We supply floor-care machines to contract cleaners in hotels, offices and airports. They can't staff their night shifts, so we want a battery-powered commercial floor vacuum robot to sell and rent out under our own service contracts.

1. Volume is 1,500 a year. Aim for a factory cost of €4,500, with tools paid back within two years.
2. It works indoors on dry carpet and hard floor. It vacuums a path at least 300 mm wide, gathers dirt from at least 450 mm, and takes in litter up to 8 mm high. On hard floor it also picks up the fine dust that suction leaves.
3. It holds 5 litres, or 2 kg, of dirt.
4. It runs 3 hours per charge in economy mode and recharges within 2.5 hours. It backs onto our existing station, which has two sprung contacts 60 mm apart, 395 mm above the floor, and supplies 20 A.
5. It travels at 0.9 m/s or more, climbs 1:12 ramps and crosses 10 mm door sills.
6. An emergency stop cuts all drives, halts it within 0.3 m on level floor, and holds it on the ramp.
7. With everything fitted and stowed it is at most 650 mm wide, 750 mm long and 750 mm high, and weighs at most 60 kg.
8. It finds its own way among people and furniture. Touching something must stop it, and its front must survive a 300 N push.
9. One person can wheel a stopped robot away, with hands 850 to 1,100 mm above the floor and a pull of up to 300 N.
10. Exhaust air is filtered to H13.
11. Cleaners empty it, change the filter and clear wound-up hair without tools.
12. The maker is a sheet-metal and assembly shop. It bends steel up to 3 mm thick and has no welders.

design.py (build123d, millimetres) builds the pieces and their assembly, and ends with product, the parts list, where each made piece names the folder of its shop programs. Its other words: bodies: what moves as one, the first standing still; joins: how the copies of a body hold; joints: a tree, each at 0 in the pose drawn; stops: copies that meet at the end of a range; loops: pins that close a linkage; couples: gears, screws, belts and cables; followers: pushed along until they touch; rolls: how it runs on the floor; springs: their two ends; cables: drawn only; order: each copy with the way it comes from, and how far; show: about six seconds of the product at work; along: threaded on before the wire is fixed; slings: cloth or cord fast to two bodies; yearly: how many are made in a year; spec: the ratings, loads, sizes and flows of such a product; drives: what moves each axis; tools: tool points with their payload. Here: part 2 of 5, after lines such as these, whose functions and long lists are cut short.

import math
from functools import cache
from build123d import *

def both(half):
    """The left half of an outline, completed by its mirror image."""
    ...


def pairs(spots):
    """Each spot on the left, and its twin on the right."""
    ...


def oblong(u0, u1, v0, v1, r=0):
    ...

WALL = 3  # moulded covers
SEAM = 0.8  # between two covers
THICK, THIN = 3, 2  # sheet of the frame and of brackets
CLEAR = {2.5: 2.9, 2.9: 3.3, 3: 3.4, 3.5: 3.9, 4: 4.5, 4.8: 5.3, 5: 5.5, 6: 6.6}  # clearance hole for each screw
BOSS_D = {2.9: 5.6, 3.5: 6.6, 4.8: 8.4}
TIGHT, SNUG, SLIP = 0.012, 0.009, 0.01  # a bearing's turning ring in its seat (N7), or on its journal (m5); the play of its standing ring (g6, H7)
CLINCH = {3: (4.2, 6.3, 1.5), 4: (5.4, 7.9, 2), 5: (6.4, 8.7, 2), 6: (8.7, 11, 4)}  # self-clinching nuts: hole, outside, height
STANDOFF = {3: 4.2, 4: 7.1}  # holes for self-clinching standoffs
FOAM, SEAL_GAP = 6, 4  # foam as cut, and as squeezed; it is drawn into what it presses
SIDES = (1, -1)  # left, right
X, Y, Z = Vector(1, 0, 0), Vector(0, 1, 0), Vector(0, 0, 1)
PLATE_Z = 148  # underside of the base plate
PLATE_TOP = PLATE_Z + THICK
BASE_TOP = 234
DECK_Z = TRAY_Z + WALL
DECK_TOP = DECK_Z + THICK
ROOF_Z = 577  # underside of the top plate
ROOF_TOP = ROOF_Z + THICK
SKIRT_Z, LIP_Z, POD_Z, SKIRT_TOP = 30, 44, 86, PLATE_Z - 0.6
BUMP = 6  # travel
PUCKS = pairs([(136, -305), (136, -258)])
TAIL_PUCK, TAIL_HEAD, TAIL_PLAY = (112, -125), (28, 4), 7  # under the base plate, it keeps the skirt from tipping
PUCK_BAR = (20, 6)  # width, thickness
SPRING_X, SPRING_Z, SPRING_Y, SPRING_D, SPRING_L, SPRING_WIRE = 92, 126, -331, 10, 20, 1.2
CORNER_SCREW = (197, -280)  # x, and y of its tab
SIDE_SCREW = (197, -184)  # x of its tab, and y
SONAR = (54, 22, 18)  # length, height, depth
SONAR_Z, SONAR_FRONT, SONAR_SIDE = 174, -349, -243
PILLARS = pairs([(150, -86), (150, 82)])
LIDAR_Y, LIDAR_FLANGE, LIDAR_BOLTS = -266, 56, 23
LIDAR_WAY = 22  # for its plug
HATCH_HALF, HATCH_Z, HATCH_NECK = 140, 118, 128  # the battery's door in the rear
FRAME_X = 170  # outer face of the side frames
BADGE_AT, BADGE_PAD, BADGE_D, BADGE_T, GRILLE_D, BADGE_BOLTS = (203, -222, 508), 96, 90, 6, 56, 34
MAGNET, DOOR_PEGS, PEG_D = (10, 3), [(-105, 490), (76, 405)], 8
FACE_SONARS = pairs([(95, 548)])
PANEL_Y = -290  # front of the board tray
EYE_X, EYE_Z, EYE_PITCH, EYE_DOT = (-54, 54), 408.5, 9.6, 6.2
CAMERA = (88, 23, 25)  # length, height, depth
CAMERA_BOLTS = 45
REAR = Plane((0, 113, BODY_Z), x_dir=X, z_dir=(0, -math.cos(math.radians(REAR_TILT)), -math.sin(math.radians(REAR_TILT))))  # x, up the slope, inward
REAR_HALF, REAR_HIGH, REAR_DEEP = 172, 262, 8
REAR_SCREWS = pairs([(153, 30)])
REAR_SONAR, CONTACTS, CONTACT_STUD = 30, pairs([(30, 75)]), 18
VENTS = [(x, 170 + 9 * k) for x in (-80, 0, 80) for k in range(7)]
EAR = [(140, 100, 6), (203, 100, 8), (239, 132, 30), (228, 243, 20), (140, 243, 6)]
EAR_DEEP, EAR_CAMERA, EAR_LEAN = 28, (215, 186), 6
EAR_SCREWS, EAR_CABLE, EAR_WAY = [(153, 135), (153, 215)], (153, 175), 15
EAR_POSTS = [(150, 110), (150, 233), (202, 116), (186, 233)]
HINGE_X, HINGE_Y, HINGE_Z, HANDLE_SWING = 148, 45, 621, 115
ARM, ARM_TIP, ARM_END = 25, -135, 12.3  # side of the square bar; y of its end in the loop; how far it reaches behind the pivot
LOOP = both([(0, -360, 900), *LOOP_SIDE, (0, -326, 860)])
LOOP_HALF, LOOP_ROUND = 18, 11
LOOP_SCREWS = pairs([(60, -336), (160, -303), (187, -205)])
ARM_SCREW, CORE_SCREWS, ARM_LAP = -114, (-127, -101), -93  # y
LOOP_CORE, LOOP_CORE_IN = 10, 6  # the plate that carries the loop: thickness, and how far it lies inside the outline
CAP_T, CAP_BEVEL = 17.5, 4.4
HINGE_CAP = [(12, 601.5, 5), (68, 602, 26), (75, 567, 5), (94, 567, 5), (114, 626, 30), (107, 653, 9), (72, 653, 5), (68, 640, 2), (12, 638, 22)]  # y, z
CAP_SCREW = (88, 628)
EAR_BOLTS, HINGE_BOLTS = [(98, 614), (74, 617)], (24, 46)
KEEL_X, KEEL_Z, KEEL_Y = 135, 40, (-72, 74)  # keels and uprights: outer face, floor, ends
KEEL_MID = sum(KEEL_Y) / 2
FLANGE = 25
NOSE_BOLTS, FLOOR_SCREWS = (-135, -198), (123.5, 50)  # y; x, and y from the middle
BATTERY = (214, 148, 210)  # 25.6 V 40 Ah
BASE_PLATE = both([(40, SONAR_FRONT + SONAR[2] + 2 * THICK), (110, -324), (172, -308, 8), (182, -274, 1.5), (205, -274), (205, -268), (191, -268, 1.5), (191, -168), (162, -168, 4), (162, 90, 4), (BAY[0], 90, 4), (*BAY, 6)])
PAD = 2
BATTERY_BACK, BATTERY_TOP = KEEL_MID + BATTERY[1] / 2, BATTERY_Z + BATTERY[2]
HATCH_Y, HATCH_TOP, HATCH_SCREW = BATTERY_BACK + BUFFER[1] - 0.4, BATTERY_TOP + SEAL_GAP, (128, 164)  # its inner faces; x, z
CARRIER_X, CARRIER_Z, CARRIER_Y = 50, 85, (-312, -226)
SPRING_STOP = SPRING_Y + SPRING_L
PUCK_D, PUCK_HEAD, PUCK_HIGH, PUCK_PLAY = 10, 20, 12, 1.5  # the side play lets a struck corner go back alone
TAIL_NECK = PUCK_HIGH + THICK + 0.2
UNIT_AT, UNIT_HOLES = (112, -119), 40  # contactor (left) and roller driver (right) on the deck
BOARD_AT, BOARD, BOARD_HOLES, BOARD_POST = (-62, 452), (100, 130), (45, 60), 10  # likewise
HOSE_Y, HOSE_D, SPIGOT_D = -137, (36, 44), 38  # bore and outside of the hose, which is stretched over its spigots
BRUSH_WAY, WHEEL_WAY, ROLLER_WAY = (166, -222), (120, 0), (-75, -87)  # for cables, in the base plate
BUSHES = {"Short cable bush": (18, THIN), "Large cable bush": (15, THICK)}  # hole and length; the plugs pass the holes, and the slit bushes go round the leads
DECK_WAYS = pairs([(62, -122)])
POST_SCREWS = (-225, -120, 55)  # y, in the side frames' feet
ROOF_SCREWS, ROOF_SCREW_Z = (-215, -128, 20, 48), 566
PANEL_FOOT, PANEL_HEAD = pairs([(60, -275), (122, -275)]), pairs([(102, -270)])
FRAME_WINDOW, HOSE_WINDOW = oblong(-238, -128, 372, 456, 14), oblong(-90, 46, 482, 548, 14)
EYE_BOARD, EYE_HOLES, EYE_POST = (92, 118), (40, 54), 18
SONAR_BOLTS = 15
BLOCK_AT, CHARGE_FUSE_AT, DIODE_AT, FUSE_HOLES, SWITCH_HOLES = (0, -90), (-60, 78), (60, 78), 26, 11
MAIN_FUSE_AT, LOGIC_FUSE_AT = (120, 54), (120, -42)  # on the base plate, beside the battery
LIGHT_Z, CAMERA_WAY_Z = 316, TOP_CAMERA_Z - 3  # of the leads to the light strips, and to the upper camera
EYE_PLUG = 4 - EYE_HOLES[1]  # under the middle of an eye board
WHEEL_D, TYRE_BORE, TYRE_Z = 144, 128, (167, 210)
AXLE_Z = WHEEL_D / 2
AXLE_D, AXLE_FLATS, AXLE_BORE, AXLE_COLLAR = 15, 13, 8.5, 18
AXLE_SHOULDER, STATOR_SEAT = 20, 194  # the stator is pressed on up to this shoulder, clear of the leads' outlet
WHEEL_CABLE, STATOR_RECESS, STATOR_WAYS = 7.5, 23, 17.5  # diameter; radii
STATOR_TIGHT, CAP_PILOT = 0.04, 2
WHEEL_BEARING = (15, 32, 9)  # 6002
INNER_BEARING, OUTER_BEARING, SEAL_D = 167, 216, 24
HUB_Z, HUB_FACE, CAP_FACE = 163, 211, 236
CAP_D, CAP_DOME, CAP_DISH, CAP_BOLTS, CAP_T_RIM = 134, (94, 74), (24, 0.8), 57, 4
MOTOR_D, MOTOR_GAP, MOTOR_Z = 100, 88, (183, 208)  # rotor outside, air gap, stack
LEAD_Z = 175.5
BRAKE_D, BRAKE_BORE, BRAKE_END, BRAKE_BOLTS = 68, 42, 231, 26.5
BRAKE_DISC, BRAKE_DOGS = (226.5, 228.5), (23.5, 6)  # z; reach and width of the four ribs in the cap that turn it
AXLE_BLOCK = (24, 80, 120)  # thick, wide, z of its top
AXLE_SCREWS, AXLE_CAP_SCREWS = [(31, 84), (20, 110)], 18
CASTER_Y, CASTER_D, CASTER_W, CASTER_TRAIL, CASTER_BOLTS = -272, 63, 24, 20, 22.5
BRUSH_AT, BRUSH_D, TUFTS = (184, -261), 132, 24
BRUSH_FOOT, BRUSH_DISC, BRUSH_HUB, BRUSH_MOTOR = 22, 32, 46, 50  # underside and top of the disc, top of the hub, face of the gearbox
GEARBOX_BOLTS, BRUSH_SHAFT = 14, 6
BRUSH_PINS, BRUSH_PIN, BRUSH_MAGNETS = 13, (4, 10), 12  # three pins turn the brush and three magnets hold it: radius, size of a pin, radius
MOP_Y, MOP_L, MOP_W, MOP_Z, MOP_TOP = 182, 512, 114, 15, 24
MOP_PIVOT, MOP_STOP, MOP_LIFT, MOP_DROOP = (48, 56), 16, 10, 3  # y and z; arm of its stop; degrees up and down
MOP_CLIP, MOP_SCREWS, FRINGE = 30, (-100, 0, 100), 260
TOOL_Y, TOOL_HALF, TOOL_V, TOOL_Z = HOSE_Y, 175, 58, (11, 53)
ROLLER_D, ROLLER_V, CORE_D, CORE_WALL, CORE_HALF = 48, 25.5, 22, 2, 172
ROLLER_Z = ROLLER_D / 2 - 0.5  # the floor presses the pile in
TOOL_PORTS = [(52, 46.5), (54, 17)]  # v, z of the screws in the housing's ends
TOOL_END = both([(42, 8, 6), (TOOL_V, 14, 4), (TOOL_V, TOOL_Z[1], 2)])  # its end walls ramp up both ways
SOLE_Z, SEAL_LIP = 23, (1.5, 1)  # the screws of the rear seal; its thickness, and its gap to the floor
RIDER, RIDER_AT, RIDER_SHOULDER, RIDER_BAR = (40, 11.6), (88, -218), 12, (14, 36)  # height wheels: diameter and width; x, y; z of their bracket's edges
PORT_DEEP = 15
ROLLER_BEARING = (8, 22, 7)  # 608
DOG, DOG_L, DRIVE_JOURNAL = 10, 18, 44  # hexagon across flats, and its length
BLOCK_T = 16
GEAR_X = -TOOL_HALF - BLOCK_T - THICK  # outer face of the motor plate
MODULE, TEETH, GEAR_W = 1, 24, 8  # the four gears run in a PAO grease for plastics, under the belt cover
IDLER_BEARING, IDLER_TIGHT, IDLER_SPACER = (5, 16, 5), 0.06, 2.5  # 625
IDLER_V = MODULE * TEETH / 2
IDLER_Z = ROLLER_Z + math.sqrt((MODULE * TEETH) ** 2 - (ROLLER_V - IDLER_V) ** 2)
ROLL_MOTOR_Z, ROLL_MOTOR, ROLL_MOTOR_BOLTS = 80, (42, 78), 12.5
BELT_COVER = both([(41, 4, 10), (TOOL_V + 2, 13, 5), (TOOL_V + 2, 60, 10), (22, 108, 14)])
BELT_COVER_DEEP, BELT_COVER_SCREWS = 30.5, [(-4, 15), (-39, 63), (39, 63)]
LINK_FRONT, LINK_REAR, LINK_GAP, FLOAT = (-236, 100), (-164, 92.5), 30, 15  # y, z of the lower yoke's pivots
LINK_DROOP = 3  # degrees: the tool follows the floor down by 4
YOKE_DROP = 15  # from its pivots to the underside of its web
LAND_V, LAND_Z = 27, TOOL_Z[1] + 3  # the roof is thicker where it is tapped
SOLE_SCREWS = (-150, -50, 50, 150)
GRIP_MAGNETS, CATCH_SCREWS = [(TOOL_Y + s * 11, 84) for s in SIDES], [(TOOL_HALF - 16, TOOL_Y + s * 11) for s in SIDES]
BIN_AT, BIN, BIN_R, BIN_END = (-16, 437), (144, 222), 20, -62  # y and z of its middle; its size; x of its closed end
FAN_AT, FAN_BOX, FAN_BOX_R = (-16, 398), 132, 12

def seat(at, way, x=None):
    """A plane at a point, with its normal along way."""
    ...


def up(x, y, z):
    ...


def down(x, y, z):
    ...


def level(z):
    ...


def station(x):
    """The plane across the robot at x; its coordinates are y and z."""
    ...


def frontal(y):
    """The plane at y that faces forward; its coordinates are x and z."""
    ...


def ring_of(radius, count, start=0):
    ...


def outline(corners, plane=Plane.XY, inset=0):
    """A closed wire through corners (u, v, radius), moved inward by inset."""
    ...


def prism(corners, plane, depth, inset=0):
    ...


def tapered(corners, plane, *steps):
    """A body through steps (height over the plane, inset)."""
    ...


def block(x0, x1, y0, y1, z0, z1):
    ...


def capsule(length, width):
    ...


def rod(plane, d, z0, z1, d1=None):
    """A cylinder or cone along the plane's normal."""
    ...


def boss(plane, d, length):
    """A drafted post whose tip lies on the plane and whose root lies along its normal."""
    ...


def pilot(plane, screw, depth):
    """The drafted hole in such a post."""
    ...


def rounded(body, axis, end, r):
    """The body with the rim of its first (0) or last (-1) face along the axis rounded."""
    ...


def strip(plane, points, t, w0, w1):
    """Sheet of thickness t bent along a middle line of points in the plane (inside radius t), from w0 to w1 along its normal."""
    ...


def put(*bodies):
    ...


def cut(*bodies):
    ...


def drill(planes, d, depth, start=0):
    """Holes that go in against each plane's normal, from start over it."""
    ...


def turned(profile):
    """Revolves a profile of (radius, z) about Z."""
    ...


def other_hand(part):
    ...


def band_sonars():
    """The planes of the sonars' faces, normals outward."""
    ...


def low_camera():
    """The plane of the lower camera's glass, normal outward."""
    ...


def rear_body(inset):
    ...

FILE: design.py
def make_rear_panel():
    """Drawn on the rear plane: z points into the robot."""
    posts = REAR_SCREWS + pairs(EAR_SCREWS)
    with BuildPart() as part:
        add(rear_body(0))
        cut(rear_body(WALL))
        put(*[boss(seat((x, v, REAR_DEEP), -Z), 10.5, REAR_DEEP - 1) for x, v in posts])
        drill([seat((x, v, REAR_DEEP), Z) for x, v in posts], CLEAR[5], REAR_DEEP)
        with BuildSketch():
            with Locations(*VENTS):
                SlotOverall(60, 4)
            with Locations(*pairs([EAR_CABLE])):
                Circle(EAR_WAY / 2)
            with Locations(*CONTACTS):
                Circle(CLEAR[5] / 2)
        extrude(amount=WALL, mode=Mode.SUBTRACT)
        cut(prism(capsule(*SONAR[:2]), seat((0, REAR_SONAR, 0), Z), WALL, -0.3))
        put(*[boss(seat((s * 36, REAR_SONAR, SONAR[2] - 1), -Z), BOSS_D[2.9], SONAR[2] - 2) for s in SIDES])
        cut(*[pilot(down(s * 36, REAR_SONAR, SONAR[2] - 1), 2.9, SONAR[2] - 4) for s in SIDES])
    return part.part


def ear_body(inset):
    return rounded(tapered(EAR, Plane.XY, (-inset, inset + 1), (-EAR_DEEP - inset, inset)), Axis.Z, -1, 4 - inset)


def ear_camera(s=1):
    """The plane of an ear camera's glass in the rear plane's coordinates, normal forward."""
    lean = math.radians(EAR_LEAN)
    return Plane((s * EAR_CAMERA[0], EAR_CAMERA[1], CAMERA[2] - EAR_DEEP), x_dir=(-s * math.sin(lean), math.cos(lean), 0), z_dir=Z)


def make_ear_pod():
    posts = [seat((x, v, -EAR_DEEP), Z) for x, v in EAR_POSTS]
    with BuildPart() as part:
        add(ear_body(0))
        cut(ear_body(WALL), prism(capsule(CAMERA[0] - 2, CAMERA[1] - 2), ear_camera().offset(-1), 6))
        cut(tapered(capsule(*CAMERA[:2]), ear_camera().offset(WALL), (-1, -0.6), (0.5, -2)))  # the window's rim
        put(*[boss(p, BOSS_D[3.5], EAR_DEEP - 2) for p in posts])
        cut(*[pilot(p, 3.5, EAR_DEEP - WALL) for p in posts])
        drill([seat((x, v, 0), Z) for x, v in EAR_SCREWS], CLEAR[5], WALL)
        drill([seat((*EAR_CABLE, 0), Z)], EAR_WAY, WALL)
    return part.part


def make_right_ear_pod():
    return other_hand(make_ear_pod())


# ---------------------------------------------------------------- handle
@cache
def loop_body(inset, s):
    """The upper (s = 1) or lower half of the handle's loop."""
    body = tapered(LOOP, seat((0, 0, HINGE_Z), Z), (-s * inset, inset), (s * (LOOP_HALF - inset), inset + 1))
    return rounded(body, Axis.Z, -1 if s > 0 else 0, LOOP_ROUND - inset)


def arm_mouths(s):
    return [tapered(oblong(x - ARM / 2, x + ARM / 2, -100, -80), level(HINGE_Z), (-s * 5, -0.5), (s * (ARM / 2 + 0.2), -0.2)) for x in (HINGE_X, -HINGE_X)]


def loop_wells(inset):
    """Wells for the screws in the lower half, grown by inset."""
    foot = HINGE_Z - LOOP_HALF
    wells = [rod(seat((x, y, foot), Z), 8.4 + 1.3 * inset, -1, LOOP_HALF - WALL + inset, 7.6 + 1.3 * inset) for x, y in LOOP_SCREWS]
    return wells + [rod(seat((s * HINGE_X, ARM_SCREW, foot), Z), 10.8 + 1.3 * inset, -1, LOOP_HALF - ARM / 2 - WALL + inset, 10.4 + 1.3 * inset) for s in SIDES]


def make_loop_top():
    posts = [seat((x, y, HINGE_Z), Z) for x, y in LOOP_SCREWS]
    with BuildPart() as part:
        add(loop_body(0, 1))
        cut(loop_body(WALL, 1), *arm_mouths(1))
        put(*[boss(p, BOSS_D[3.5], LOOP_HALF - 2) for p in posts])
        ribs = [oblong(-7, 7, -0.8, 0.8), oblong(-0.8, 0.8, -7, 7)]  # they bear on the core
        put(*[tapered(rib, p, (LOOP_CORE, 0), (LOOP_HALF - 2, -0.1)) for p in posts for rib in ribs])
        cut(*[pilot(p, 3.5, LOOP_HALF - WALL) for p in posts])
    return part.part


def make_loop_core():
    """Carries the loop from arm to arm; both shells are clamped on it"""
    with BuildPart() as part:
        add(prism(LOOP, level(HINGE_Z), LOOP_CORE, LOOP_CORE_IN))
        drill([down(x, y, HINGE_Z) for x, y in LOOP_SCREWS], BOSS_D[3.5] + 0.9, LOOP_CORE)
        holes(["Core screw"])
    return part.part


def make_loop_bottom():
    with BuildPart() as part:
        add(loop_body(0, -1))
        cut(loop_body(WALL, -1).cut(*loop_wells(WALL)))
        cut(*loop_wells(0), *arm_mouths(-1))
        drill([seat((x, y, HINGE_Z), Z) for x, y in LOOP_SCREWS], CLEAR[3.5], WALL + 1)
        drill([seat((s * HINGE_X, ARM_SCREW, HINGE_Z - ARM / 2), Z) for s in SIDES], CLEAR[5], WALL + 1)
    return part.part


@cache
def cap_body(inset):
    """A hinge's cover; x = 0 is the side of the fork's gap."""
    t = inset * 2 / WALL
    body = tapered(HINGE_CAP, station(0), (0.2 - inset, t), (CAP_T - CAP_BEVEL - t * 0.4, t + 0.4), (CAP_T - t, t * 0.6 + CAP_BEVEL))
    return body - rod(seat((0, *CAP_SCREW), X), 7.8 + 1.6 * t, THICK + 2 - t, CAP_T + 1, 8.4 + 1.6 * t)


def make_hinge_cap():
    with BuildPart() as part:
        add(cap_body(0))
        cut(cap_body(WALL))
        drill([seat((THICK + 2, *CAP_SCREW), X)], CLEAR[4], 3)
    return part.part


def make_right_hinge_cap():
    return other_hand(make_hinge_cap())


# ---------------------------------------------------------------- frame
def holes(clear=(), tapped=(), place=Location()):
    """Cuts the holes for the named screws, or for their clinch nuts; place is where the piece stands."""
    rods = []
    for name in [*clear, *tapped]:
        standard, seats = screws()[name]
        d, length = screw_size(standard)
        size = CLEAR[d] if name in clear else CLINCH[d][0] if name in clinched() else d
        rods += [rod(p, size, -length - 0.5, 0).moved(place.inverse()) for p in seats]
    cut(*rods)


def corners_of(at, half):
    return [(at[0] + u * half[0], at[1] + v * half[1]) for u in SIDES for v in SIDES]


def board_posts(at):
    return [*corners_of(at, BOARD_HOLES), *[(at[0] + s * BOARD_HOLES[0], at[1]) for s in SIDES]]


def clinched():
    """The screws that end in thin sheet: how far its far face lies under the head, and its copy on the left and on the right."""
    keels, frames = ("Left keel-1", "Right keel-1"), ("Left frame-1", "Right frame-1")
    return {"Frame bolt": (3 * THICK, keels), "Nose bolt": (2 * THICK, keels), "Floor screw": (2 * THICK, keels), "Deck bolt": (2 * THICK, upto("Upright", 2)),
            "Carrier bolt": (3 * THICK, ["Carrier-1"]), "Caster bolt": (2 * THICK, ["Carrier-1"]), "Hatch screw": (THIN + THICK, ["Base plate-1"]),
            "Spring bracket screw": (THICK + THIN, upto("Spring bracket", 2)), "Brush bracket screw": (THICK + THIN, upto("Brush bracket", 2)),
            "Driver screw": (2 + THIN, ["Board tray-1"]), "Cover screw": (WALL + THICK, frames), "Roof screw": (2 * THICK, ["Top plate-1"]),
            "Rear screw": (REAR_DEEP + THICK, frames), "Ear screw": (WALL + REAR_DEEP + THICK, frames)}


def clinch_seats(d):
    """Sheet and seat of each clinch nut of a size."""
    return [(sheets[0 if p.origin.X > 0 else -1], on(p, 0, 0, -grip, True)) for name, (grip, sheets) in clinched().items() if screw_size(screws()[name][0])[0] == d for p in screws()[name][1]]


def on_tray(at, out=THIN):
    """A plane behind the board tray that faces the rear; its y points down."""
    return seat((at[0], PANEL_Y + out, at[1]), Y)


def board_standoffs():
    return [on(on_tray(BOARD_AT, 0), u, v, 0) for u, v in board_posts((0, 0))]


def post_studs():
    return [up(x, y, DECK_Z) for x, y in pairs([(FRAME_X - 18, y) for y in POST_SCREWS])]


def deck_units():
    """Contactor, roller driver, power block, charge fuse and charge diode, each with the places of its screws."""
    sides = [(seat((s * UNIT_AT[0], UNIT_AT[1], DECK_TOP), Z, Y), pairs([(UNIT_HOLES, 0)])) for s in SIDES]
    return [*sides, (up(*BLOCK_AT, DECK_TOP), pairs([(36, 0)])), *[(seat((*at, DECK_TOP), Z, Y), fuse_ears()) for at in (CHARGE_FUSE_AT, DIODE_AT)]]


def fuse_ears():
    return [(0, s * FUSE_HOLES) for s in SIDES]


def bay_fuses():
    return [up(*at, PLATE_TOP) for at in (MAIN_FUSE_AT, LOGIC_FUSE_AT)]


def bush_seats():
    """For each kind of cable bush, the sheets that take it, with the faces on which it lies."""
    frames = {f"{side} frame": [rear(s * EAR_CABLE[0], EAR_CABLE[1], REAR_DEEP + THICK, False), seat((s * (FRAME_X - THICK), *BADGE_AT[1:]), -X * s)] for s, side in zip(SIDES, ("Left", "Right"))}
    ways = [up(x, y, PLATE_TOP) for x, y in (*pairs([BRUSH_WAY, WHEEL_WAY]), ROLLER_WAY)]
    return {"Short cable bush": {"Board tray": [on_tray(p) for p in (*FACE_SONARS, (0, CAMERA_WAY_Z), (0, LIGHT_Z), *[(x, EYE_Z + EYE_PLUG) for x in EYE_X])]},
            "Large cable bush": {"Base plate": [*ways, *[on(p, 0, 0, -SONAR[2] - THICK, True) for p in band_sonars()]], **frames,
                                 **{f"{side} keel": [seat((s * (KEEL_X - THICK), 0, AXLE_Z), -X * s)] for s, side in zip(SIDES, ("Left", "Right"))}}}


def bush_holes(sheet):
    for kind, sheets in bush_seats().items():
        if sheet in sheets:
            drill(sheets[sheet], *BUSHES[kind])


def hat(half, z_web, z_foot, reach, t):
    """The middle line of a top-hat section: its web, two walls with their outer faces at half, and two feet out to reach."""
    x = half - t / 2
    return [(-reach, z_foot), (-x, z_foot), (-x, z_web), (x, z_web), (x, z_foot), (reach, z_foot)]


def make_base_plate():
    mid, top = PLATE_Z + THICK / 2, SONAR_Z + 12
    (xc, yc), (xs, ys), yf = CORNER_SCREW, SIDE_SCREW, SONAR_FRONT + SONAR[2] + THICK / 2
    with BuildPart() as part:
        add(prism(BASE_PLATE, level(PLATE_Z), THICK))
        put(strip(station(0), [(yf + 9, mid), (yf, mid), (yf, top)], THICK, -30, 30))
        for s in SIDES:
            put(strip(station(0), [(yc + 7, mid), (yc + THICK / 2, mid), (yc + THICK / 2, top)], THICK, s * 187, s * 205))
            put(strip(frontal(0), [(s * (xs - 9), mid), (s * (xs - THICK / 2), mid), (s * (xs - THICK / 2), top)], THICK, 264, -ys - 11))
            put(strip(station(0), [(HATCH_Y - 14, mid), (HATCH_Y - THICK / 2, mid), (HATCH_Y - THICK / 2, HATCH_SCREW[1] + 9)], THICK, s * HATCH_SCREW[0] - 9, s * HATCH_SCREW[0] + 9))
        with BuildSketch(level(PLATE_Z)):
            with Locations((0, HOSE_Y)):
                Circle(HOSE_D[1] / 2 + 5)
            with Locations(*[(x, y + BUMP / 2) for x, y in PUCKS]):
                SlotOverall(BUMP + PUCK_D, PUCK_D + PUCK_PLAY, rotation=90)
            with Locations(*[(x, y + BUMP / 2) for x, y in pairs([TAIL_PUCK])]):
                RectangleRounded(PUCK_D + TAIL_PLAY, BUMP + PUCK_D + 2, PUCK_D / 2)
        extrude(amount=THICK, mode=Mode.SUBTRACT)
        bush_holes("Base plate")
        drill([up(x, y, PLATE_TOP) for x, y in PILLARS], 3, THICK)
        holes(["Frame bolt", "Nose bolt", "Carrier bolt", "Spring bracket screw", "Brush bracket screw", "Band sonar screw"], ["Band screw", "Hatch screw", "Switch screw", "Fuse screw"])
    return part.part


def keel(s):
    """The left (s = 1) or right wall beside the battery; its nose stiffens the base plate as far as the caster's carrier."""
    x, top, low, (y0, y1), tip = s * (KEEL_X - THICK / 2), PLATE_Z - 2 * THICK, KEEL_Z + 3 * THICK, KEEL_Y, NOSE_BOLTS[1] - 14
    with BuildPart() as part:
        add(prism([(y1, low), (y1, top), (tip, top), (tip, 127, 3), (-150, 127, 20), (-110, 121, 20), (y0, 92, 20), (y0, low)], station(x - THICK / 2), THICK))
        put(strip(frontal(0), [(x, top - 5), (x, PLATE_Z - THICK / 2), (s * (KEEL_X + FLANGE), PLATE_Z - THICK / 2)], THICK, -y1, -tip))
        put(strip(frontal(0), [(x, low + 5), (x, KEEL_Z + 1.5 * THICK), (s * (BATTERY[0] / 2 + 2), KEEL_Z + 1.5 * THICK)], THICK, -y1, -y0))
        bush_holes("Left keel" if s > 0 else "Right keel")
        drill(mop_pivots(), 5, THICK)
        drill([up(x, y, PLATE_Z) for x, y in PILLARS], 5.5, THICK)
        holes(["Axle block screw"], ["Frame bolt", "Nose bolt", "Floor screw"])
    return part.part


def make_left_keel():
    return keel(1)


def make_right_keel():
    return keel(-1)


def make_battery_tray():
    """Ties the keels together, and carries the battery."""
    with BuildPart() as part:
        with BuildSketch(level(KEEL_Z)):
            with Locations((0, KEEL_MID)):
                RectangleRounded(2 * KEEL_X - 4, KEEL_Y[1] - KEEL_Y[0], 8)
        extrude(amount=THICK)
        holes(["Floor screw"])
    return part.part


def make_upright():
    x, half = KEEL_X - THICK / 2, KEEL_Y[1] - KEEL_MID
    with BuildPart() as part:
        add(strip(frontal(0), [(KEEL_X + FLANGE, PLATE_TOP + THICK / 2), (x, PLATE_TOP + THICK / 2), (x, DECK_Z - THICK / 2), (KEEL_X - FLANGE - 2, DECK_Z - THICK / 2)], THICK, -half, half))
        cut(prism(oblong(-45, 45, 222, 262, 10), station(KEEL_X - THICK), THICK))
        holes(["Frame bolt"], ["Deck bolt"], Pos(0, KEEL_MID, 0))
    return part.part


def yoke_stop():
    """The finger on the carrier's wall on which the upper yoke lies when the tool hangs free."""
    under = yoke_place(1, -LINK_DROOP)
    tip, root = ((under * Pos(0, y, -YOKE_DROP)).position for y in (-30, -8))
    return [(CARRIER_Y[1] - 2, root.Z - 9), (tip.Y, tip.Z - 7, 2), (tip.Y, tip.Z), (root.Y, root.Z)]


def make_carrier():
    y0, y1 = CARRIER_Y
    with BuildPart() as part:
        add(strip(frontal(0), hat(CARRIER_X, CARRIER_Z + THICK / 2, PLATE_Z - THICK / 2, CARRIER_X + 21, THICK), THICK, -y1, -y0))
        put(*[prism(yoke_stop(), station(x), THICK) for x in (-CARRIER_X, CARRIER_X - THICK)])
        drill(link_pivots(LINK_FRONT), 5, THICK)
        holes([], ["Carrier bolt", "Caster bolt"])
    return part.part


def make_spring_bracket():
    y = SPRING_STOP + THIN / 2
    with BuildPart() as part:
        add(strip(station(0), [(y, SPRING_Z - 10), (y, PLATE_Z - THIN / 2), (y + 36, PLATE_Z - THIN / 2)], THIN, -10, 10))
        drill([seat((0, SPRING_STOP, SPRING_Z), -Y)], 5, THIN)
        holes([], ["Spring bracket screw"], Pos(SPRING_X, 0, 0))
    return part.part


def make_lidar_bracket():
    with BuildPart() as part:
        add(strip(frontal(0), hat(CARRIER_X, BASE_TOP - WALL - THICK / 2, PLATE_TOP + THICK / 2, CARRIER_X + 21, THICK), THICK, -LIDAR_Y - 33, -LIDAR_Y + 33))
        drill([up(0, LIDAR_Y, BASE_TOP)], LIDAR_WAY, WALL + THICK)
        holes(["Carrier bolt"], ["Lidar screw"])
    return part.part


def make_battery_hatch():
    """Its buffers hold the battery forward, and its tongue holds it down"""
    y, shoulder = HATCH_Y + THIN / 2, BASE_TOP - SEAM
    with BuildPart() as part:
        add(prism(both([(HATCH_HALF + 1, HATCH_Z, 6), (HATCH_HALF, shoulder, 3)]), frontal(HATCH_Y + THIN), THIN))
        put(strip(station(0), [(y, shoulder), (y, HATCH_TOP + THIN / 2), (BATTERY_BACK - 36, HATCH_TOP + THIN / 2)], THIN, -HATCH_NECK, HATCH_NECK))
        holes(["Hatch screw", "Buffer screw"])
    return part.part


def pad(width, length, t, r=3):
    with BuildPart() as part:
        with BuildSketch():
            RectangleRounded(width, length, r)
        extrude(amount=t)
    return part.part


def make_battery_pad():
    return pad(44, BATTERY[1] - 8, PAD)


def make_strap_pad():
    return pad(BATTERY[0] - 40, 28, FOAM)


def make_deck():
    with BuildPart() as part:
        with BuildSketch(level(DECK_Z)):
            with Locations((0, -101)):
                RectangleRounded(352, 386, 14)
            with Locations((0, HOSE_Y)):
                Circle(HOSE_D[1] / 2 + 5, mode=Mode.SUBTRACT)
            with Locations(*DECK_WAYS):
                RectangleRounded(46, 32, 10, mode=Mode.SUBTRACT)
            with Locations((0, KEEL_MID)):
                RectangleRounded(190, 132, 14, mode=Mode.SUBTRACT)
        extrude(amount=THICK)
        drill(post_studs(), 5, 0, THICK)
        holes(["Deck bolt", "Waist screw"], ["Panel screw", "Computer screw", "Router screw", "Unit screw"])
    return part.part

def side_frame(s, *windows):
    """The left (s = 1) or right side frame, with the windows for what goes in from that side."""
    x, foot = s * (FRAME_X - THICK / 2), DECK_TOP + 2 * THICK
    high, low = (REAR.from_local_coords((0, v, REAR_DEEP + 2 * THICK)) for v in (259, 9))
    across = Plane(REAR.origin, x_dir=X, z_dir=-REAR.y_dir)
    with BuildPart() as part:
        add(prism([(-255, foot), (84, foot), (low.Y, low.Z), (high.Y, high.Z), (-255, high.Z, 8)], station(x - THICK / 2), THICK))
        put(strip(frontal(0), [(x, foot + 5), (x, DECK_TOP + THICK / 2), (s * (FRAME_X - FLANGE - 2), DECK_TOP + THICK / 2)], THICK, -78, 248))
        put(strip(across, [(x, REAR_DEEP + 12), (x, REAR_DEEP + THICK / 2), (s * 138, REAR_DEEP + THICK / 2)], THICK, -15, -245))
        cut(*[prism(window, station(x - THICK), 2 * THICK) for window in (FRAME_WINDOW, *windows)])
        bush_holes("Left frame" if s > 0 else "Right frame")
        drill(lid_screws(s), STANDOFF[4], 30)
        drill([seat((s * FRAME_X, y, z), X * s) for y, z in DOOR_PEGS], PEG_D + 1, THICK)
        drill(post_studs(), CLEAR[5], 0, 2 * THICK)
        holes(["Roof screw", "Speaker screw"], ["Cover screw", "Rear screw", "Ear screw", "Duct screw"])
    return part.part


def make_left_frame():
    return side_frame(1, [(BIN_AT[0] + u, BIN_AT[1] + v, r + 1) for u, v, r in oblong(-BIN[0] / 2 - 1, BIN[0] / 2 + 1, -BIN[1] / 2 - 1, BIN[1] / 2 + 1, BIN_R)])


def make_right_frame():
    return side_frame(-1, [(FAN_AT[0] + u, FAN_AT[1] + v, r + 1) for u, v, r in oblong(-FAN_BOX / 2 - 1, FAN_BOX / 2 + 1, -FAN_BOX / 2 - 1, FAN_BOX / 2 + 1, FAN_BOX_R)], HOSE_WINDOW)


def head_pegs():
    """They drop into the board tray's head, and steady it."""
    return [down(x, y, ROOF_TOP) for x, y in PANEL_HEAD]


def make_top_plate():
    x, mid = FRAME_X - 1.5 * THICK, ROOF_Z + THICK / 2
    with BuildPart() as part:
        add(prism(both([(118, -281, 4), (x - 1.5 * THICK, -243), (x - 1.5 * THICK, 55)]), level(ROOF_Z), THICK))
        put(strip(frontal(0), [(-x, ROOF_SCREW_Z - 7), (-x, mid), (x, mid), (x, ROOF_SCREW_Z - 7)], THICK, -55, 236))
        cut(prism(oblong(-75, 75, 18, 70, 6), level(ROOF_Z), THICK))
        cut(prism(oblong(-85, 85, -235, -60, 14), level(ROOF_Z), THICK))
        drill(head_pegs(), 5, 0, THICK)
        holes(["Hinge bolt", "Crown screw"], ["Roof screw", "Hall screw"])
    return part.part


def make_hinge_backing():
    """Spreads the hinge bolts' pull to the top plate's flange."""
    with BuildPart() as part:
        with BuildSketch():
            with Locations((0, sum(HINGE_BOLTS) / 2)):
                RectangleRounded(25, 40, 3)
            with Locations(*[(0, y) for y in HINGE_BOLTS]):
                Circle(CLEAR[6] / 2, mode=Mode.SUBTRACT)
        extrude(amount=-6)
    return part.part


def eye_posts():
    return [spot for x in EYE_X for spot in corners_of((x, EYE_Z), EYE_HOLES)]


def make_board_tray():
    y, foot, head = PANEL_Y + THIN / 2, DECK_TOP + 2 * THIN, ROOF_Z - 2 * THIN
    back = low_camera().offset(-CAMERA[2] - THIN / 2)
    knee = back.origin + back.y_dir * ((y - back.origin.Y) / back.y_dir.Y)
    tip = back.origin - back.y_dir * 9
    with BuildPart() as part:
        add(prism(both([(134, foot), (126, head), (81, head, 1), (81, 597, 3)]), frontal(PANEL_Y + THIN), THIN))
        cut(prism(oblong(-CAMERA[0] / 2 - 2, CAMERA[0] / 2 + 2, 532, knee.Z + 3, 1), frontal(PANEL_Y + THIN), THIN))
        put(strip(station(0), [(y, knee.Z + 6), (y, knee.Z), (tip.Y, tip.Z)], THIN, -30, 30))
        put(strip(station(0), [(y, foot + 5), (y, DECK_TOP + THIN / 2), (y + 23, DECK_TOP + THIN / 2)], THIN, -128, 128))
        put(*[strip(station(0), [(y, head - 5), (y, ROOF_Z - THIN / 2), (y + 27, ROOF_Z - THIN / 2)], THIN, s * 87, s * 117) for s in SIDES])
        drill([seat((x, PANEL_Y, z), -Y) for x, z in eye_posts()], STANDOFF[3], THIN)
        drill(board_standoffs(), STANDOFF[3], 0, THIN)
        bush_holes("Board tray")
        drill(head_pegs(), CLEAR[5], 0, THICK + THIN)
        holes(["Panel screw", "Face screw", "Hood screw", "Camera screw", "Face sonar screw"], ["Driver screw"])
    return part.part


def make_sonar_strap():
    with BuildPart() as part:
        with BuildSketch():
            RectangleRounded(84, 24, 3)
            Circle(EAR_WAY / 2, mode=Mode.SUBTRACT)
            with Locations(*pairs([(SONAR_BOLTS, 0), (36, 0)])):
                Circle(CLEAR[3] / 2, mode=Mode.SUBTRACT)
        extrude(amount=THIN)
    return part.part


def make_ear_back():
    with BuildPart() as part:
        add(prism(EAR, level(-THIN / 2), THIN, 0.3))
        with Locations(level(THIN / 2)):
            with Locations(*EAR_POSTS):
                Hole(CLEAR[3.5] / 2)
            with Locations(*[tuple(ear_camera().from_local_coords((s * CAMERA_BOLTS / 2, 0)))[:2] for s in SIDES]):
                Hole(CLEAR[3] / 2)
    return part.part


def make_puck():
    """Slides in a slot of the base plate and carries the skirt; z = 0 lies on the skirt."""
    r, neck = CLEAR[5] / 2, PLATE_TOP - SKIRT_TOP
    return turned([(r, 0), (PUCK_D / 2 - 0.4, 0), (PUCK_D / 2, 0.4), (PUCK_D / 2, neck), (PUCK_HEAD / 2, neck), (PUCK_HEAD / 2, neck + PUCK_HIGH - 0.5), (PUCK_HEAD / 2 - 0.5, neck + PUCK_HIGH), (r, neck + PUCK_HIGH)])


def make_tail_puck():
    """Hangs from the bar's tail, with its head under the base plate; z = 0 lies under the bar."""
    r, neck, (head, t) = CLEAR[5] / 2, -TAIL_NECK, TAIL_HEAD
    return turned([(r, 0), (PUCK_D / 2 - 0.4, 0), (PUCK_D / 2, -0.4), (PUCK_D / 2, neck), (head / 2, neck), (head / 2, neck - t + 0.5), (head / 2 - 0.5, neck - t), (r, neck - t)])


def make_puck_bar():
    """Lies on two pucks and takes their screws, so that the skirt comes off from below. Its tail makes the guide 180 long, against a push 114 below it."""
    ((x, front), (_, back)), (u, tail), (w, t) = PUCKS[:2], TAIL_PUCK, PUCK_BAR
    r, knee, heel = w / 2, back + 20, tail - 30
    with BuildPart() as part:
        add(prism([(x - r, front - r, 8), (x + r, front - r, 8), (x + r, knee, 40), (u + r, heel, 40), (u + r, tail + r, 8), (u - r, tail + r, 8), (u - r, heel - 3, 40), (x - r, knee - 3, 40)], level(-t / 2), t))
        drill([up(*at, t / 2) for at in (*PUCKS[:2], TAIL_PUCK)], 5, t)
    return part.part


def make_bumper_spring():
    return tube(SPRING_D, SPRING_D - 2 * SPRING_WIRE, 0, SPRING_L)


# ---------------------------------------------------------------- drive wheels and caster
def axle(s):
    return Plane((0, 0, AXLE_Z), x_dir=Y * s, z_dir=X * s)


def lead_way():
    """The cable's cores leave the axle's bore at 45 degrees, into the stator's recess."""
    return seat((0, 0, LEAD_Z), Y + Z)


def make_axle():
    r, collar, end = (AXLE_D - SLIP) / 2, (AXLE_COLLAR + STATOR_TIGHT) / 2, OUTER_BEARING + WHEEL_BEARING[2] + 1
    shoulder, flats, big = INNER_BEARING + WHEEL_BEARING[2], KEEL_X + AXLE_BLOCK[0] + 0.2, AXLE_SHOULDER / 2
    with BuildPart() as part:
        add(turned([(0, KEEL_X), (r - 0.5, KEEL_X), (r, KEEL_X + 0.5), (r, shoulder), (big, shoulder), (big, STATOR_SEAT), (collar, STATOR_SEAT), (collar, OUTER_BEARING - 0.4), (collar - 0.4, OUTER_BEARING),
                    (r, OUTER_BEARING), (r, end - 0.5), (r - 0.5, end), (0, end)]))
        cut(*[block(-r, r, s * AXLE_FLATS / 2, s * r, KEEL_X, flats) for s in SIDES])
        cut(rod(Plane.XY, AXLE_BORE, KEEL_X, LEAD_Z + 4), rod(lead_way(), AXLE_BORE - 0.3, 0, 2 * big))
    return part.part


def hub_room(inset):
    """The inside of the hub as cast, less its lugs and bearing boss."""
    return rod(Plane.XY, TYRE_BORE - 8.6 + inset, TYRE_Z[0] + 3.5, HUB_FACE + 5, TYRE_BORE - 7 + inset)


def lug_cores():
    """Hollow out the hub's lugs from its inner side."""
    return [rod(up(x, y, TYRE_Z[0]), 6.6, -1, 27, 4.4) for x, y in ring_of(CAP_BOLTS, 6)]


def make_wheel_hub(stock=0):
    seat_r, r = (WHEEL_BEARING[1] - TIGHT) / 2 - stock, TYRE_BORE / 2
    with BuildPart() as part:
        add(turned([(10, HUB_Z), (19.5, HUB_Z), (20, TYRE_Z[0]), (r - 1.4, TYRE_Z[0]), (r - 0.4, TYRE_Z[0] + 1), (r + 0.4, HUB_FACE), (10, HUB_FACE)]))
        cut(hub_room(0))
        put(rod(Plane.XY, 41, TYRE_Z[0] + 3, INNER_BEARING + WHEEL_BEARING[2], 40))
        put(*[boss(down(x, y, HUB_FACE), 9.4, HUB_FACE - TYRE_Z[0] - 3) for x, y in ring_of(CAP_BOLTS, 6)])
        put(*[tapered(oblong(MOTOR_D / 2 - 1, CAP_BOLTS, -2, 2), Plane.XY.rotated((0, 0, a)), (TYRE_Z[0] + 3, -0.4), (HUB_FACE, 0.1)) for a in range(0, 360, 60)])
        put(*[tapered(oblong(CAP_BOLTS, r - 2, -4.7, 4.7), Plane.XY.rotated((0, 0, a)), (TYRE_Z[0] + 3, -0.2), (HUB_FACE, 0.3)) for a in range(0, 360, 60)])
        cut(rod(Plane.XY, 2 * seat_r, INNER_BEARING + stock, HUB_FACE, 2 * seat_r + 1.4 * stock if stock else None), rod(Plane.XY, SEAL_D - 2 * stock, HUB_Z, HUB_FACE, SEAL_D - 8 * stock if stock else None))
        if not stock:
            cut(rod(Plane.XY, MOTOR_D, MOTOR_Z[0], HUB_FACE))
        cut(*lug_cores(), *[rod(down(x, y, HUB_FACE), *((3.2, 0, 13, 2.5) if stock else (4, 0, 14))) for x, y in ring_of(CAP_BOLTS, 6)])
    return part.part


def brake_dogs(play):
    reach, wide = BRAKE_DOGS
    return [tapered(oblong(19, reach, -wide / 2, wide / 2), Plane.XY.rotated((0, 0, a)), (BRAKE_DISC[0] - 0.1, 0.1 - play), (CAP_FACE - 2, -0.1 - play)) for a in range(0, 360, 90)]


def make_wheel_cap(stock=0):
    r, (low, high), rim = CAP_D / 2, CAP_DOME, HUB_FACE + CAP_T_RIM
    seat_r, floor = (WHEEL_BEARING[1] - TIGHT) / 2 - stock, OUTER_BEARING + WHEEL_BEARING[2] + 0.3  # room, so that the bearings are not preloaded
    pilot_r, tip = MOTOR_D / 2 - 0.02 + stock, HUB_FACE - CAP_PILOT  # it centres the cap in the hub's bore
    with BuildPart() as part:
        add(turned([(0, CAP_FACE - CAP_DISH[1]), (CAP_DISH[0] / 2 - 0.5, CAP_FACE - CAP_DISH[1]), (CAP_DISH[0] / 2, CAP_FACE), (high / 2 - 2, CAP_FACE), (high / 2, CAP_FACE - 1.5), (low / 2, rim + 1.5), (low / 2 + 3, rim), (r - 1.5, rim), (r - 0.1, rim - 1.5), (r, HUB_FACE), (pilot_r, HUB_FACE),
                    (pilot_r - 0.3 * stock, tip), (low / 2 - 0.8, tip), (low / 2 - 1, HUB_FACE),
                    (high / 2 - 2.5, CAP_FACE - 3), (20.6, CAP_FACE - 3), (20, OUTER_BEARING - 1), (seat_r + 0.4 * stock, OUTER_BEARING - 1), (seat_r, floor - stock), (14.3, floor - stock), (14, CAP_FACE - 3), (0, CAP_FACE - 3)]))
        put(*brake_dogs(0))
        with Locations(level(rim)):
            with PolarLocations(CAP_BOLTS, 6):
                CounterBoreHole(CLEAR[4] / 2, 4.2, 1.5, CAP_T_RIM)
    return part.part


def make_tyre():
    r, bore, (z0, z1) = WHEEL_D / 2, TYRE_BORE / 2, TYRE_Z
    with BuildPart() as part:
        add(turned([(bore - 0.4, z0 + 1), (r, z0 + 1), (r, z1), (bore + 0.38, z1)]))
        fillet([e for e in part.edges().filter_by(GeomType.CIRCLE) if e.radius > r - 0.1], 4)
    return part.part


def make_wheel_stator():
    r, (z0, z1) = MOTOR_GAP / 2 - 0.5, MOTOR_Z
    with BuildPart() as part:
        with BuildSketch(level(z0)):
            Circle(r)
            with PolarLocations(r - 5, 27):
                Rectangle(14, 3, mode=Mode.SUBTRACT)
            with PolarLocations(STATOR_WAYS, 6, 30):
                Circle(4, mode=Mode.SUBTRACT)
            with Locations(*brake_bolts()):
                Circle(CLEAR[3] / 2, mode=Mode.SUBTRACT)
            Circle(AXLE_COLLAR / 2, mode=Mode.SUBTRACT)
        extrude(amount=z1 - z0)
        cut(rod(Plane.XY, 2 * STATOR_RECESS, z0, STATOR_SEAT))
        add(turned([(r - 13, z0 - 3), (r - 3, z0 - 3), (r - 3, z1 + 3), (r - 13, z1 + 3)]))  # windings
    return part.part


def tube(outside, bore, z0, z1):
    return turned([(bore / 2, z0), (outside / 2, z0), (outside / 2, z1), (bore / 2, z1)])


def make_wheel_rotor():
    return tube(MOTOR_D - 0.04, MOTOR_GAP, *MOTOR_Z)


def brake_bolts():
    return ring_of(BRAKE_BOLTS, 3, 30)


def make_brake():
    """Springs clamp its disc until the coil is fed; it stands on the stator."""
    r, bore, foot, (low, high), dogs = BRAKE_D / 2, BRAKE_BORE / 2, MOTOR_Z[1], BRAKE_DISC, BRAKE_DOGS[0] + 1.5
    with BuildPart() as part:
        add(turned([(bore, foot), (BRAKE_BOLTS + 3, foot), (BRAKE_BOLTS + 3, foot + 4), (r, foot + 4), (r, BRAKE_END), (dogs, BRAKE_END), (dogs, high + 0.2), (r - 3, high + 0.2), (r - 3, low - 0.4), (bore, low - 0.4)]))
        drill([down(x, y, foot) for x, y in brake_bolts()], 3, 7)
    return part.part


def make_brake_disc():
    with BuildPart() as part:
        add(tube(BRAKE_D - 7, BRAKE_BORE - 0.6, *BRAKE_DISC))
        cut(*brake_dogs(0.1))
    return part.part


def make_encoder_head():
    return tube(38, AXLE_COLLAR + 0.1, MOTOR_Z[1] + 3, MOTOR_Z[1] + 5.5)


def make_encoder_ring():
    return tube(39, WHEEL_BEARING[1] + 0.5, OUTER_BEARING - 2, OUTER_BEARING - 1)


def make_lead_sleeve():
    """Lines the cores' way out of the axle."""
    return tube(AXLE_BORE - 0.1, WHEEL_CABLE, 6.5, 14)


def make_axle_seal():
    return tube(SEAL_D, AXLE_D, HUB_Z + 0.5, INNER_BEARING - 0.5)


def make_axle_block():
    """Lies on the keel at z = 0; the axle passes through the origin."""
    t, w, top = AXLE_BLOCK[0], AXLE_BLOCK[1] / 2, AXLE_BLOCK[2] - AXLE_Z
    low, slot = 0.5 - AXLE_FLATS / 2, AXLE_D / 2 + 0.1
    with BuildPart() as part:
        add(prism([(slot, low), (w, low, 3), (w, 22, 6), (w - 13, top, 8), (13 - w, top, 8), (-w, 22, 6), (-w, low, 3), (-slot, low), (-slot, AXLE_FLATS / 2, 2.6), (slot, AXLE_FLATS / 2, 2.6)], Plane.XY, t))
        drill([up(y, z - AXLE_Z, t) for y, z in pairs(AXLE_SCREWS)], 6, t)
        drill([seat((s * AXLE_CAP_SCREWS, low, t / 2), -Y) for s in SIDES], 6, 17)
    return part.part


def make_axle_cap():
    with BuildPart() as part:
        with BuildSketch():
            RectangleRounded(2 * AXLE_CAP_SCREWS + 20, AXLE_BLOCK[0] - 2, 4)
            with Locations(*pairs([(AXLE_CAP_SCREWS, 0)])):
                Circle(CLEAR[6] / 2, mode=Mode.SUBTRACT)
        extrude(amount=6)
    return part.part


def make_caster_plate():
    with BuildPart() as part:
        with BuildSketch():
            RectangleRounded(60, 60, 6)
            with GridLocations(2 * CASTER_BOLTS, 2 * CASTER_BOLTS, 2, 2):
                Circle(CLEAR[6] / 2, mode=Mode.SUBTRACT)
        extrude(amount=-3)
        put(rod(Plane.XY, 42, -8, -3), rod(Plane.XY, 12, -15, -8), rod(Plane.XY, 20, -17, -15))
    return part.part


def make_caster_fork():
    hub, w = CASTER_D / 2 - CARRIER_Z, CASTER_W / 2 + 0.5
    with BuildPart() as part:
        add(tube(44, 12.1, -14.95, -8.05))
        put(*[prism([(-16, -12), (16, -12), (CASTER_TRAIL + 13, hub - 9, 8), (CASTER_TRAIL - 9, hub - 9, 8)], station(x), 2.5) for x in (w, -w - 2.5)])
        put(rod(seat((0, CASTER_TRAIL, hub), X), 8, -w - 4, w + 4))
    return part.part


def make_caster_wheel():
    with BuildPart() as part:
        add(tube(CASTER_D, 8.1, -CASTER_W / 2, CASTER_W / 2))
        fillet([e for e in part.edges().filter_by(GeomType.CIRCLE) if e.radius > 20], 4)
    return part.part


# ---------------------------------------------------------------- side brushes
def spindle(s):
    return up(s * BRUSH_AT[0], BRUSH_AT[1], 0)


def on(plane, u, v, w, flip=False):
    """A plane at a point in another's coordinates, parallel to it."""
    return Plane(plane.from_local_coords((u, v, w)), x_dir=plane.x_dir, z_dir=plane.z_dir * (-1 if flip else 1))


def make_brush_bracket():
    face = spindle(1).offset(BRUSH_MOTOR - THIN / 2)
    nose, heel = face.from_local_coords((0, -22)), face.from_local_coords((0, 32))
    with BuildPart() as part:
        add(strip(station(0), [(nose.Y, nose.Z), (heel.Y, heel.Z), (heel.Y, PLATE_Z - THIN / 2), (heel.Y - 36, PLATE_Z - THIN / 2)], THIN, -20, 20))
        place = Pos(BRUSH_AT[0], 0, 0)
        cut(rod(face, 20.3, -THIN, THIN).moved(place.inverse()))
        holes(["Gearbox screw"], ["Brush bracket screw"], place)
    return part.part


def make_brush_motor():
    with BuildPart() as part:
        add(turned([(3.05, -2), (10, -2), (10, 0), (18, 0), (18, 26), (17.4, 26), (17.4, 62), (6, 62), (6, 64), (0, 64), (0, 20), (3.05, 20)]))
        drill([down(x, y, 0) for x, y in ring_of(GEARBOX_BOLTS, 4, 45)], 3, 7)
    return part.part


def make_brush_motor_shaft():
    with BuildPart() as part:
        add(rod(Plane.XY, BRUSH_SHAFT, -17, 19.9))
        cut(block(2.5, 4, -3, 3, -17, -4))
    return part.part


def make_brush_hub():
    top, bore = BRUSH_HUB - BRUSH_DISC - 1, BRUSH_SHAFT / 2 + 0.01
    with BuildPart() as part:
        add(turned([(bore, 0), (17.5, 0), (18, 0.5), (18, 4.5), (17.5, 5), (8, 5), (8, top - 0.5), (7.5, top), (bore, top)]))
        drill([down(x, y, 0) for x, y in ring_of(BRUSH_PINS, 3, 60)], BRUSH_PIN[0], 5)
        drill([seat((8, 0, 9), X)], 4, 6, 1)
    return part.part


def make_side_brush():
    with BuildPart() as part:
        add(turned([(0, BRUSH_FOOT), (22, BRUSH_FOOT), (26, BRUSH_FOOT + 4), (26, BRUSH_DISC), (0, BRUSH_DISC)]))
        for x, y in ring_of(1, TUFTS):
            root, tip = Vector(21 * x, 21 * y, BRUSH_FOOT + 5), Vector((BRUSH_D / 2 - 3) * x, (BRUSH_D / 2 - 3) * y, 0)
            put(rod(seat(root, tip - root), 4.6, 0, (tip - root).length, 13))
        split(bisect_by=Plane.XY)
        drill([up(x, y, BRUSH_DISC) for x, y in ring_of(BRUSH_PINS, 3, 60)], BRUSH_PIN[0] + 0.3, BRUSH_PIN[1] / 2 + 1)
        drill([up(x, y, BRUSH_DISC) for x, y in ring_of(BRUSH_MAGNETS, 3)], MAGNET[0] + 0.1, MAGNET[1])
    return part.part


# ---------------------------------------------------------------- mop
def mop_pivots():
    """Seats of the pivot screws and of the stop screws on the keels."""
    y, z = MOP_PIVOT
    return [seat((s * KEEL_X, y + k * MOP_STOP, z), X * s) for s in SIDES for k in (0, 1)]


def make_mop_arm():
    (y, z), x, root = MOP_PIVOT, KEEL_X + 0.5, MOP_TOP + 2 * THICK
    middle, half = math.radians((MOP_LIFT - MOP_DROOP) / 2), math.radians((MOP_LIFT + MOP_DROOP) / 2)
    arm = [(y - 7, z - 11, 5), (y + 34, z - 11, 20), (MOP_Y - 45, root + 1, 20), (MOP_Y + 18, root + 1), (MOP_Y + 18, root + 15, 8), (MOP_Y - 40, root + 18, 20), (y + 36, z + 10, 20), (y - 7, z + 10, 5)]
    with BuildPart() as part:
        add(strip(frontal(0), [(-x - THICK / 2, root + 5), (-x - THICK / 2, MOP_TOP + THICK / 2), (x + THICK / 2, MOP_TOP + THICK / 2), (x + THICK / 2, root + 5)], THICK, -MOP_Y - 18, -MOP_Y + 18))
        put(*[prism(arm, station(at), THICK) for at in (x, -x - THICK)])
        cut(rod(seat((0, y, z), X), 6.2, -200, 200), rod(seat((0, y + MOP_STOP * math.cos(middle), z - MOP_STOP * math.sin(middle)), X), 6 + 4 * MOP_STOP * math.sin(half / 2), -200, 200))
        holes(["Mop screw"])
    return part.part


def mop_section():
    """Across the plate: y from its middle, and z from its underside."""
    w, h = MOP_W / 2, MOP_TOP - MOP_Z
    return both([(w, 0), (w, 3.5), (26, 5), (21, h)]), [oblong(s * 4.5, s * 18, 2, h - 2.5) for s in SIDES]


def make_mop_plate():
    outer, voids = mop_section()
    with BuildPart() as part:
        with BuildSketch(Plane.YZ):
            Polygon(*outer, align=None)
            add([Face(outline(void)) for void in voids], mode=Mode.SUBTRACT)
        extrude(amount=MOP_L / 2, both=True)
        drill([up(x, 0, MOP_TOP - MOP_Z) for x in (*MOP_SCREWS, MOP_CLIP / 2 - MOP_L / 2, MOP_L / 2 - MOP_CLIP / 2)], 4, MOP_TOP - MOP_Z)
    return part.part


def clip_body(inset):
    w = MOP_W / 2 + 3
    return tapered(oblong(-MOP_CLIP / 2 - 3, MOP_CLIP / 2 + 3, -w, w, 3), Plane.XY, (0.5 - inset, inset), (MOP_TOP - MOP_Z + 2 - inset, inset + 0.4))


def clip_mouth():
    return tapered(oblong(-MOP_CLIP, 0, -MOP_W / 2 - 0.3, MOP_W / 2 + 0.3), Plane.XY, (-4, -0.3), (MOP_TOP - MOP_Z, 0))


def make_mop_clip():
    """Closes an end of the plate."""
    with BuildPart() as part:
        add(clip_body(0))
        cut(clip_body(2), clip_mouth())
        drill([up(0, 0, MOP_TOP - MOP_Z + 2)], CLEAR[4], 2)
    return part.part


def make_mop_pad():
    l, w = MOP_L / 2 + 12, MOP_W / 2 + 11
    edge = outline(oblong(-l + 4, l - 4, -w + 4, w - 4, 14))
    with BuildPart() as part:
        add(prism(oblong(-l, l, -w, w, 18), Plane.XY, MOP_Z))
        loops = []
        for k in range(FRINGE):  # in two rows
            at, along = edge.position_at((k + 0.5) / FRINGE), edge.tangent_at((k + 0.5) / FRINGE)
            out = along.cross(Z) + along * 0.1 * (k % 3 - 1)
            loops.append(rod(seat(at + Z * (3.9 if k % 2 else 11.2), out + Z * (0.02 if k % 2 else 0.3)), 7.2, 0, 19 + 2 * (k % 5 - 1), 5.4))
        put(*loops)
    return part.part


# ---------------------------------------------------------------- floor tool
def tool_end(x, v=0, z=0):
    """A plane across the tool that faces out of its right end; its coordinates are -v and z."""
    return Plane((x, TOOL_Y + v, z), x_dir=-Y, z_dir=-X)


def housing_section():
    """Its walls end above a sill, and let litter through to the rollers."""
    z0, z1 = TOOL_Z
    v = ROLLER_V + ROLLER_D / 2 + 2
    return both([(LAND_V, LAND_Z), (LAND_V + 3, z1), (TOOL_V - 4, z1), (TOOL_V, z1 - 4), (TOOL_V, z0 + 4), (TOOL_V - 4.5, z0), (v - 2.5, z0), (v - 2.5, z0 + 3), (v, 20), (v, 38), (v - 10.5, z1 - THICK)])


def housing_ports():
    """Four for the drive block's screws, and two for the dowels of the end piece."""
    return [*[seat((-TOOL_HALF, v, z), -X) for v, z in pairs(TOOL_PORTS)], *[seat((TOOL_HALF, v, z), X) for v, z in pairs(TOOL_PORTS[:1])]]


def make_tool_housing():
    with BuildPart() as part:
        with BuildSketch(Plane.YZ):
            Polygon(*housing_section(), align=None)
        extrude(amount=TOOL_HALF, both=True)
        drill(housing_ports(), 4, PORT_DEEP)
        drill([up(0, 0, LAND_Z)], SPIGOT_D - 4, LAND_Z - TOOL_Z[1] + THICK)
        holes([], ["Outlet screw", "Sole screw", "Rider bar screw", "Catch screw"], Pos(0, TOOL_Y, 0))
    return part.part


def rear_strip(low, t):
    """Lies along the housing's rear wall; y is the height over the floor."""
    high = SOLE_Z + 6
    with BuildPart() as part:
        with BuildSketch():
            with Locations((0, (low + high) / 2)):
                RectangleRounded(2 * TOOL_HALF - 2, high - low, 2)
            with Locations(*[(x, SOLE_Z) for x in SOLE_SCREWS]):
                Circle(CLEAR[3] / 2, mode=Mode.SUBTRACT)
        extrude(amount=t)
    return part.part


def make_sole_strip():
    """Clamps the seal lip."""
    return rear_strip(SOLE_Z - 7, 1)


def make_seal_lip():
    """Closes the mouth at the rear, and folds aside for a sill; the soft front roller closes it in front."""
    return rear_strip(SEAL_LIP[1], SEAL_LIP[0])


def rider_seats():
    return [seat((s * RIDER_AT[0], RIDER_AT[1], RIDER[0] / 2), X * s) for s in SIDES]


def make_rider_bar():
    """Carries the two wheels that set the tool's height and lead it over sills."""
    (x, y), (low, high), wall = RIDER_AT, RIDER_BAR, TOOL_Y - TOOL_V - THICK / 2
    ear = x - THICK / 2
    with BuildPart() as part:
        add(strip(level(0), [(-ear, y - 8), (-ear, wall), (ear, wall), (ear, y - 8)], THICK, low, high))
        drill(rider_seats(), 5, THICK)
        holes(["Rider bar screw"])
    return part.part


def make_rider():
    d, w = RIDER
    with BuildPart() as part:
        add(tube(d, 6.1, 0.2, 0.2 + w))
        fillet([e for e in part.edges().filter_by(GeomType.CIRCLE) if e.radius > d / 4], 2.5)
    return part.part


def make_catch():
    """The end piece's magnets hold on it."""
    x, z = TOOL_HALF - THIN / 2, LAND_Z + THIN / 2
    with BuildPart() as part:
        add(strip(frontal(0), [(CATCH_SCREWS[0][0] - 8, z), (x, z), (x, GRIP_MAGNETS[0][1] + 9)], THIN, -TOOL_Y - 20, -TOOL_Y + 20))
        holes(["Catch screw"])
    return part.part


def make_drive_block():
    """Lies on the housing's right end at z = 0."""
    d, outside, wide = ROLLER_BEARING
    with BuildPart() as part:
        add(prism(TOOL_END, Plane.XY, BLOCK_T))
        with Locations(level(BLOCK_T)):
            with Locations(*pairs([(ROLLER_V, ROLLER_Z)])):
                CounterBoreHole(7, (outside + SLIP) / 2, 2 * wide)
            with Locations(*pairs(TOOL_PORTS)):
                Hole(CLEAR[4] / 2)
            with Locations(*pairs([(IDLER_V, IDLER_Z)])):
                Hole(2.5, 11)
            with Locations((-BELT_COVER_SCREWS[0][0], BELT_COVER_SCREWS[0][1])):
                Hole(CLEAR[3] / 2, 4)
    return part.part


def make_motor_plate():
    place = tool_end(GEAR_X + THICK).location
    with BuildPart() as part:
        add(prism(BELT_COVER, Plane.XY, THICK))
        with BuildSketch():
            with Locations(*pairs([(ROLLER_V, ROLLER_Z)])):
                Circle(9)
            with Locations(*pairs([(IDLER_V, IDLER_Z)])):
                Circle(IDLER_BEARING[0] / 2 + 0.1)
            with Locations((0, ROLL_MOTOR_Z)):  # slots, to tension the belt
                SlotCenterToCenter(2, 15, rotation=90)
                with PolarLocations(ROLL_MOTOR_BOLTS * math.sqrt(2), 4, 45, rotate=False):
                    SlotCenterToCenter(2, CLEAR[3], rotation=90)
            with Locations(*[(-v, z) for v, z in BELT_COVER_SCREWS]):
                Circle(1.5)
        extrude(amount=THICK, mode=Mode.SUBTRACT)
        holes(["Block screw"], [], place)
    return part.part


@cache
def belt_cover_body(inset):
    body = rounded(tapered(BELT_COVER, Plane.XY, (-inset, inset * 0.85), (BELT_COVER_DEEP - inset, inset * 0.85 + 0.6)), Axis.Z, -1, 3 - inset)
    return body.cut(*[rod(up(-v, z, 0), 6.6 + 1.6 * inset, 2 - inset * 1.2, BELT_COVER_DEEP + 1, 7.4 + 1.6 * inset) for v, z in BELT_COVER_SCREWS])


def make_belt_cover():
    with BuildPart() as part:
        add(belt_cover_body(0))
        cut(belt_cover_body(2))
        drill([up(-v, z, 2) for v, z in BELT_COVER_SCREWS], CLEAR[3], 2)
    return part.part


def dog_shaft(length):
    """A hexagon that enters a roller, from z = 0 down, and a journal of this length."""
    r, corner = (ROLLER_BEARING[0] + SNUG) / 2, DOG / math.sqrt(3)
    with BuildPart() as part:
        with BuildSketch():
            RegularPolygon(DOG / 2, 6, major_radius=False)
        extrude(amount=-DOG_L)
        add(turned([(0, -DOG_L), (corner - 1.5, -DOG_L), (corner + 0.5, 2 - DOG_L), (corner + 0.5, 0), (0, 0)]), mode=Mode.INTERSECT)
        add(turned([(0, 0), (r, 0), (r, length - 0.5), (r - 0.5, length), (0, length)]))
    return part.part


def make_drive_shaft():
    with BuildPart() as part:
        add(dog_shaft(DRIVE_JOURNAL))
        cut(block(-5, 5, 3, 5, 2 * ROLLER_BEARING[2] + THICK, DRIVE_JOURNAL))
    return part.part


def make_idle_shaft():
    return dog_shaft(ROLLER_BEARING[2])


def gear_wire(backlash=0.15):
    """The involute teeth, pressure angle 20 degrees; a tooth stands on +x."""
    pitch, angle = MODULE * TEETH / 2, math.radians(20)
    base, tip, root = pitch * math.cos(angle), pitch + MODULE, pitch - 1.25 * MODULE
    involute = lambda a: math.tan(a) - a
    half = lambda r: (math.pi * MODULE - backlash) / 4 / pitch + involute(angle) - involute(math.acos(min(base / r, 1)))
    polar = lambda r, a: Vector(r * math.cos(a), r * math.sin(a))
    edges, step = [], 2 * math.pi / TEETH
    for k in range(TEETH):
        a, flank = k * step, (root, pitch, tip)
        edges += [Edge.make_three_point_arc(*[polar(r, a - half(r)) for r in flank]), Edge.make_line(polar(tip, a - half(tip)), polar(tip, a + half(tip))),
                  Edge.make_three_point_arc(*[polar(r, a + half(r)) for r in flank[::-1]]), Edge.make_line(polar(root, a + half(root)), polar(root, a + step - half(root)))]
    return Wire(edges)
